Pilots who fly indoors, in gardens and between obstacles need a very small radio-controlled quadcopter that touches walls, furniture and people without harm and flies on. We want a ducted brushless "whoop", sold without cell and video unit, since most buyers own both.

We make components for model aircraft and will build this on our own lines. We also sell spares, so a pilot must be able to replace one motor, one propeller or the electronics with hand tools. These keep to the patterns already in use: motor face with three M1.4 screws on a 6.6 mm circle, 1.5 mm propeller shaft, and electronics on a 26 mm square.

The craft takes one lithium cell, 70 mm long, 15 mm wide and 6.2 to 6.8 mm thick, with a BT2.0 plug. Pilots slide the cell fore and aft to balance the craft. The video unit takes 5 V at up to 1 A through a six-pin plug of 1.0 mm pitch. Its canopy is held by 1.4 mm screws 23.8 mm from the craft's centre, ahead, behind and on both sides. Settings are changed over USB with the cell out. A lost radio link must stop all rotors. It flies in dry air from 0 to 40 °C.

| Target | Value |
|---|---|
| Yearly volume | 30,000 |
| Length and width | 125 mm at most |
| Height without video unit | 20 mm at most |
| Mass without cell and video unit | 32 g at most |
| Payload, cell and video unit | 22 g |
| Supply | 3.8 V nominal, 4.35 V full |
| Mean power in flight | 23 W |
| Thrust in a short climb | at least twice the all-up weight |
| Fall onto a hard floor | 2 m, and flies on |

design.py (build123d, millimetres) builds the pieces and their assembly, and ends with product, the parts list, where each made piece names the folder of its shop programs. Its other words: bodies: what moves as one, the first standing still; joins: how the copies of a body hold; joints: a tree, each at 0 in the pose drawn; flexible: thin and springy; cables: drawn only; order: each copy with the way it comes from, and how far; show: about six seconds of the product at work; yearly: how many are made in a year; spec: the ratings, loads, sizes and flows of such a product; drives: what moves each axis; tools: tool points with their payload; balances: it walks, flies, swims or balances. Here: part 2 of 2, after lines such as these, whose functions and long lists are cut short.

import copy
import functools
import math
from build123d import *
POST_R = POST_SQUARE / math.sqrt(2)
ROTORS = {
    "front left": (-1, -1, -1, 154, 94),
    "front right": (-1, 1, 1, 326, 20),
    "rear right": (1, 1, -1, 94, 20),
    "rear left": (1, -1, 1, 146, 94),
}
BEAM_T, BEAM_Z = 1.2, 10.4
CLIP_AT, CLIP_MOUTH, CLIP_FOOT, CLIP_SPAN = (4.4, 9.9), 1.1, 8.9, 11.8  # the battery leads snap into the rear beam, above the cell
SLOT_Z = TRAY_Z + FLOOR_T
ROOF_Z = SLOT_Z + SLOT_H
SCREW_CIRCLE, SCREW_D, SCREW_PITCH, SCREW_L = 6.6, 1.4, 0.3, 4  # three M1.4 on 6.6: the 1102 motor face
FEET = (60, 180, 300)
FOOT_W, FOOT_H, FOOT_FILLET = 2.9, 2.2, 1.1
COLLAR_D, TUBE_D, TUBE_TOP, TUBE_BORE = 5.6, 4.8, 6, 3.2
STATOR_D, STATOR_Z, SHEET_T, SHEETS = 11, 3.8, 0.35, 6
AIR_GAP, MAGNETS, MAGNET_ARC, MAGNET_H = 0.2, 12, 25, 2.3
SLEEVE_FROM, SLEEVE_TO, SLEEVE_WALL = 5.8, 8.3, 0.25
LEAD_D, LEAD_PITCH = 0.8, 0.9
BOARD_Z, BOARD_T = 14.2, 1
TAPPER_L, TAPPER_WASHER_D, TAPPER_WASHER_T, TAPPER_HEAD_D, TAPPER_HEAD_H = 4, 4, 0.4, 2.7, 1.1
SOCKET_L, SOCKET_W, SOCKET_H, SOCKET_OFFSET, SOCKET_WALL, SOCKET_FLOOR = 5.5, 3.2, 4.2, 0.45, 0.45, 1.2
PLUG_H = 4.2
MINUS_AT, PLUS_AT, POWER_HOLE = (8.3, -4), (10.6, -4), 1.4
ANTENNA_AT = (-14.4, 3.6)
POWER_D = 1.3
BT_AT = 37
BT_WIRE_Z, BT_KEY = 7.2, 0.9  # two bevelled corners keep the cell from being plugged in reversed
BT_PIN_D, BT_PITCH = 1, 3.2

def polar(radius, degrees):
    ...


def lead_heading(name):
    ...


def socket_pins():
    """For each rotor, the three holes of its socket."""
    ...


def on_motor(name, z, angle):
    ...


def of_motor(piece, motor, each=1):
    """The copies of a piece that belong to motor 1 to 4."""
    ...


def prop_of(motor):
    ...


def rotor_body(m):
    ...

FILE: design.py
def motor_joins(m):
    base, shaft, cap, flux = f"Motor base-{m}", f"Motor shaft-{m}", f"Bell cap-{m}", f"Rotor flux ring-{m}"
    sheets = of_motor("Stator lamination", m, SHEETS)
    return [
        # Pressed in with retaining compound, which holds a ring whose seat comes out at its largest
        *[[outer, base, "press"] for outer in of_motor("Bearing outer ring", m, 2)],
        *[[lower, upper, "glue"] for lower, upper in zip(sheets, sheets[1:])],
        *[[sheet, base, "glue"] for sheet in sheets],
        [f"Terminal board-{m}", base, "glue"],
        [f"Stator winding-{m}", sheets[0], "tie"],
        [f"Stator winding-{m}", f"Terminal board-{m}", "solder"],
        [f"Lead sleeve-{m}", f"Terminal board-{m}", "crimp"],  # shrunk on by heat
        [shaft, cap, "press"],
        [cap, flux, "glue"],
        *[[magnet, flux, "glue"] for magnet in of_motor("Rotor magnet", m, MAGNETS)],
        [f"Shaft clip-{m}", shaft, "snap"],
        [prop_of(m), shaft, "press"],
        [f"Motor socket-{m}", "Main board-1", "solder"],
        [f"Motor plug-{m}", f"Motor socket-{m}", "press"],  # held by its contacts and a friction latch
    ]


UP, DOWN = [0, 0, 1], [0, 0, -1]


def put(copies, way, travel):
    return {"put": [copies] if isinstance(copies, str) else copies, "from": way, "travel": travel}


def motor_steps(m, name):
    outer, inner = (of_motor(piece, m, 2) for piece in ("Bearing outer ring", "Bearing inner ring"))
    bell = [
        {"put": [f"Bell cap-{m}"]},
        put(f"Motor shaft-{m}", DOWN, 12),
        put(f"Rotor flux ring-{m}", DOWN, 12),
        put(of_motor("Rotor magnet", m, MAGNETS), DOWN, 12),
    ]
    first, *sheets = of_motor("Stator lamination", m, SHEETS)
    stator = [{"put": [first]}, *[put(sheet, UP, 3) for sheet in sheets], {"put": [f"Stator winding-{m}"], "in_place": "wound"}]
    motor = [
        {"put": [f"Motor base-{m}"]},
        put([outer[0], inner[0]], DOWN, 5),
        put([outer[1], inner[1]], UP, 5),
        put(f"Terminal board-{m}", UP, 8),
        {"group": f"stator {m}", "steps": stator},
        put(f"@stator {m}", UP, 8),
        put(f"Lead sleeve-{m}", [*polar(1, lead_heading(name)), 0], 5),
        {"group": f"bell {m}", "steps": bell},
        put(f"@bell {m}", UP, 12),
        put(f"Thrust washer-{m}", DOWN, 4),
        put(f"Shaft clip-{m}", [*polar(-1, ROTORS[name][4]), 0], 8),
    ]
    return [{"group": f"motor {m}", "steps": motor}, put(f"@motor {m}", UP, 20), put(of_motor("Motor screw", m, 3), DOWN, 8)]


def motor_leads(name):
    """Three wires side by side: from under the tongue, level between two struts, and up into the plug."""
    sx, sy, *_ = ROTORS[name]
    place = on_motor(name, FOOT_H - LEAD_D / 2, lead_heading(name))
    out = [*polar(1, lead_heading(name)), 0]
    aim = [*polar(1, lead_heading(name) + sx * sy * 7), 0.03]
    plug_z = BOARD_Z - SOCKET_FLOOR - PLUG_H
    leads = []
    for k, (x, y) in zip((-1, 0, 1), socket_pins()[name]):
        at = lambda r, aside=0, up=0: list((place * Pos(r, sx * sy * (aside - k * LEAD_PITCH), up)).position)
        through = [(at(SLEEVE_FROM + 0.4), out), (at(SLEEVE_TO + 0.2), out), (at(25, 2.1, 0.5), aim), ([x, y, plug_z], UP), ([x, y, plug_z + 0.9], UP)]
        leads.append({"d": LEAD_D, "finish": "black rubber", "through": [["frame", *point] for point in through]})
    return leads


def battery_lead(pad, finish, side, bends):
    """Its bare end stands in the board's hole. It turns aft above the cell, past the USB socket, through its clip in the rear beam, and drops to the plug behind the cell."""
    aft, (y, z) = [1, 0, 0], CLIP_AT
    way = [([*pad, BOARD_Z], DOWN), *bends, ([POST_R - BEAM_T, side * y, z], aft), ([POST_R + BEAM_T, side * y, z], aft), ([30, side * 3.3, ROOF_Z + 0.8], [1, -side * 0.2, -0.15]),
           ([BT_AT, side * BT_PITCH / 2, BT_WIRE_Z], aft), ([BT_AT + 1.4, side * BT_PITCH / 2, BT_WIRE_Z], aft)]
    bare = [([*pad, BOARD_Z], UP), ([*pad, BOARD_Z + BOARD_T + 0.7], UP)]
    return [{"d": d, "finish": look, "through": [["frame", *point] for point in points]} for d, look, points in ((POWER_D, finish, way), (POWER_D - 0.2, "tin", bare))]


MOTORS = list(enumerate(ROTORS, 1))
BEARING = "ball bearing 681XZZ, 1.5 x 4 x 2, shielded"


def spin(*turns):
    """Each rotor at that many turns from the start, in its own sense."""
    return {name: ROTORS[name][2] * 360 * n for name, n in zip(ROTORS, turns)}


product = {
    "name": "Meteor75 Pro brushless whoop quadcopter, without video unit",
    "yearly": 30000,
    "pieces": {
        "Frame": {"folder": "frame", "material": "PP", "finish": "#7d7c7a plastic"},
        "Propeller CW": {"folder": "propeller_cw", "material": "PC", "finish": "white plastic"},
        "Propeller CCW": {"folder": "propeller_ccw", "material": "PC", "finish": "white plastic"},
        "Motor base": {"folder": "motor_base", "material": "aluminium 6061-T6", "finish": "#2f8fd0 anodised aluminium",
                       "threads": [{"male": False, "d": SCREW_D, "pitch": SCREW_PITCH, "from": [*polar(SCREW_CIRCLE / 2, a), 0], "to": [*polar(SCREW_CIRCLE / 2, a), FOOT_H]} for a in FEET]},
        "Stator lamination": {"folder": "lamination", "material": "electrical steel M270-35A", "finish": "dark grey paint"},
        "Terminal board": {"folder": "terminal_board", "material": "FR4", "finish": "black plastic"},
        "Motor shaft": {"folder": "shaft", "material": "stainless steel 420", "finish": "stainless steel"},
        "Bell cap": {"folder": "bell_cap", "material": "aluminium 6061-T6", "finish": "#2f8fd0 anodised aluminium"},
        "Rotor flux ring": {"folder": "flux_ring", "material": "free-cutting steel 11SMnPb30", "finish": "nickel"},
        "Thrust washer": {"folder": "thrust_washer", "material": "brass C260", "finish": "brass"},
        "Main board": {"folder": "main_board", "material": "FR4", "finish": "black plastic"},
        "Grommet": {"folder": "grommet", "material": "silicone", "finish": "#a9a9a7 rubber"},
        "Stator winding": {"bought": "enamelled copper wire 0.3, wound as nine coils of 7 turns in delta for a three-phase brushless motor 1102, 22000 KV, 4.35 V 3 A, 12 A peak", "material": "copper", "finish": "copper", "grams": 0.45},
        "Rotor magnet": {"bought": "arc magnet NdFeB N52SH, 2.6 x 2.3 x 0.6, nickel plated", "material": "neodymium", "finish": "nickel", "grams": 0.03},
        "Bearing outer ring": {"bought": BEARING, "material": "bearing steel 100Cr6", "finish": "steel", "grams": 0.09},
        "Bearing inner ring": {"bought": BEARING, "material": "bearing steel 100Cr6", "finish": "steel", "grams": 0.04},
        "Shaft clip": {"bought": "retaining clip DIN 6799 size 1.2", "material": "spring steel", "finish": "blackened steel", "grams": 0.01, "flexible": True},
        "Lead sleeve": {"bought": "heat-shrink sleeve 4.8, 2:1, 2.5 long", "material": "rubber", "finish": "black rubber", "grams": 0.02},
        "Motor screw": {"bought": "flat pan head screw M1.4 x 4, cross recess, with locking patch", "material": "steel", "finish": "nickel", "grams": 0.06,
                        "threads": [{"male": True, "d": SCREW_D, "pitch": SCREW_PITCH, "from": [0, 0, 0], "to": [0, 0, -SCREW_L]}]},
        "Board screw": {"bought": "washer head tapping screw 1.4 x 4, cross recess", "material": "steel", "finish": "nickel", "grams": 0.09,
                        "threads": [{"male": True, "d": SCREW_D, "pitch": -0.45, "from": [0, 0, 0], "to": [0, 0, -TAPPER_L]}]},
        "Motor socket": {"bought": "board socket 1.25 mm, 3 pins, upright", "material": "PA6", "finish": "#f1eee6 plastic", "grams": 0.08},
        "Motor plug": {"bought": "crimp plug 1.25 mm, 3 pins, keyed", "material": "PA6", "finish": "#f1eee6 plastic", "grams": 0.06},
        "Video socket": {"bought": "board socket SH 1.0 mm, 6 pins, side entry", "material": "PA6", "finish": "#f7f5ef plastic", "grams": 0.12},
        "USB socket": {"bought": "board socket SH 1.0 mm, 4 pins, top entry", "material": "PA6", "finish": "#f7f5ef plastic", "grams": 0.09},
        "Battery plug": {"bought": "battery plug BT2.0, angled, 2 pins, 4.35 V 9 A, 15 A peak", "material": "PA6", "finish": "#dcdcda plastic", "grams": 0.6},
    },
    "bodies": {"frame": ["Frame-1"], **{f"{name} rotor": rotor_body(m) for m, name in MOTORS}},
    "joins": [*[join for m, _ in MOTORS for join in motor_joins(m)], ["Video socket-1", "Main board-1", "solder"], ["USB socket-1", "Main board-1", "solder"],
              *[[f"Grommet-{k}", "Frame-1", "press"] for k in range(1, 5)]],
    "joints": [{"name": name, "type": "hinge", "on": "frame", "moves": f"{name} rotor", "at": list(on_motor(name, TUBE_TOP / 2, 0).position), "axis": UP} for name in ROTORS],
    # 22,000 rpm/V gives 0.43 mN m/A, less the idle loss: 3 A steady, 12 A peak, and 83,000 rpm unloaded on 3.8 V.
    # Alone at full duty on a full cell it reaches about 46,000 rpm, 4.8 mN m and 85 g.
    "drives": [{"joint": name, "by": [f"Stator winding-{m}", f"Rotor flux ring-{m}"], "rated": 0.0011, "peak": 0.0048, "speed": 500000} for m, name in MOTORS],
    "tools": [{"on": "Frame-1", "at": [0, 0, SLOT_Z], "payload_kg": 0.022}],  # cell and video unit
    "balances": True,
    # Supply rails
    #   cell   1S lithium, 3.0 to 4.35 V, through the keyed BT2.0 plug and the blue and black leads, to the four speed controllers; 6 A mean.
    #          It has no fuse or switch: the flight controller reads shunt and cell, keeps bursts to the plug's 15 A, and warns of an empty cell
    #   5 V    step-up converter on the main board, 3 A, which limits a short; 1 A of it through the video socket's contact, the rest from the solder pads.
    #          Until the converter runs, a bypass diode with a resettable fuse of 1 A charges the rail from the cell.
    #          A switch between this rail and the video socket and pads is opened by the flight controller when the board is too hot, but only with the rotors stopped
    #   3.3 V  linear regulator, 1 A, fed through diodes from the 5 V rail, the USB lead or the cell: flight controller, inertial sensor, log memory and receiver
    # Drivers and inputs
    #   each motor   three half bridges of 12 A and their controller, through a keyed three-pin plug and three 28 AWG leads;
    #   rotor angle  read from the floating phase, so the motors have no encoder and no brake
    #   attitude     the inertial sensor on the main board, on SPI
    #   commands     the receiver on the main board, through the wire antenna under it; disarming or a lost link cuts all four drives
    "cables": [
        *[lead for name in ROTORS for lead in motor_leads(name)],
        *battery_lead(PLUS_AT, "#1f4fb0 rubber", -1, [([11.9, -4.1, 11.1], [1, -0.1, -1]), ([15, -CLIP_AT[0], CLIP_AT[1]], [1, 0, 0])]),
        *battery_lead(MINUS_AT, "black rubber", 1, [([8.3, -2.8, 11.4], [0, 1, -1]), ([8.4, 0.2, 10.2], [0.05, 1, 0]), ([9.7, 3.2, 10], [1, 1, 0]), ([12.7, CLIP_AT[0], CLIP_AT[1]], [1, 0, 0])]),
        {"d": 0.5, "finish": "black rubber", "through": [["frame", [*ANTENNA_AT, BOARD_Z], DOWN], ["frame", [-10.5, 6.2, 10.4], [1, 0.3, 0]], ["frame", [0, 7.4, 10.4], [1, 0, 0]], ["frame", [14, 7.2, 10.4], [1, 0, 0]]]},
    ],
    "order": [
        {"put": ["Frame-1"]},
        *[step for m, name in MOTORS for step in motor_steps(m, name)],
        {"group": "board", "steps": [
            {"put": ["Main board-1"]},
            put("Video socket-1", UP, 5),
            put(["USB socket-1", *[f"Motor socket-{m}" for m, _ in MOTORS]], DOWN, 5),
            put([f"Grommet-{k}" for k in range(1, 5)], UP, 6),
        ]},
        put("@board", UP, 15),
        put(["Board screw-1", "Board screw-2"], UP, 8),
        put([f"Motor plug-{m}" for m, _ in MOTORS], DOWN, 15),
        put("Battery plug-1", [1, 0, 0], 25),  # it comes on the board's leads, and is threaded aft under the rear beam; the leads then snap into their clips
        put([prop_of(m) for m, _ in MOTORS], UP, 10),
    ],
    "show": [
        {"move": spin(1, 1, 1, 1), "seconds": 1},
        {"move": spin(5, 5, 5, 5), "seconds": 1.2, "steady": True},
        {"move": spin(9, 7, 7, 9), "seconds": 1, "steady": True},
        {"move": spin(11, 9, 11, 13), "seconds": 1, "steady": True},
        {"move": spin(13, 13, 13, 17), "seconds": 1, "steady": True},
        {"move": spin(14, 14, 14, 18), "seconds": 1},
    ],
    "spec": {"size": [109, 109, None], "grams": 29, "volts": 3.8, "watts": 23},
}
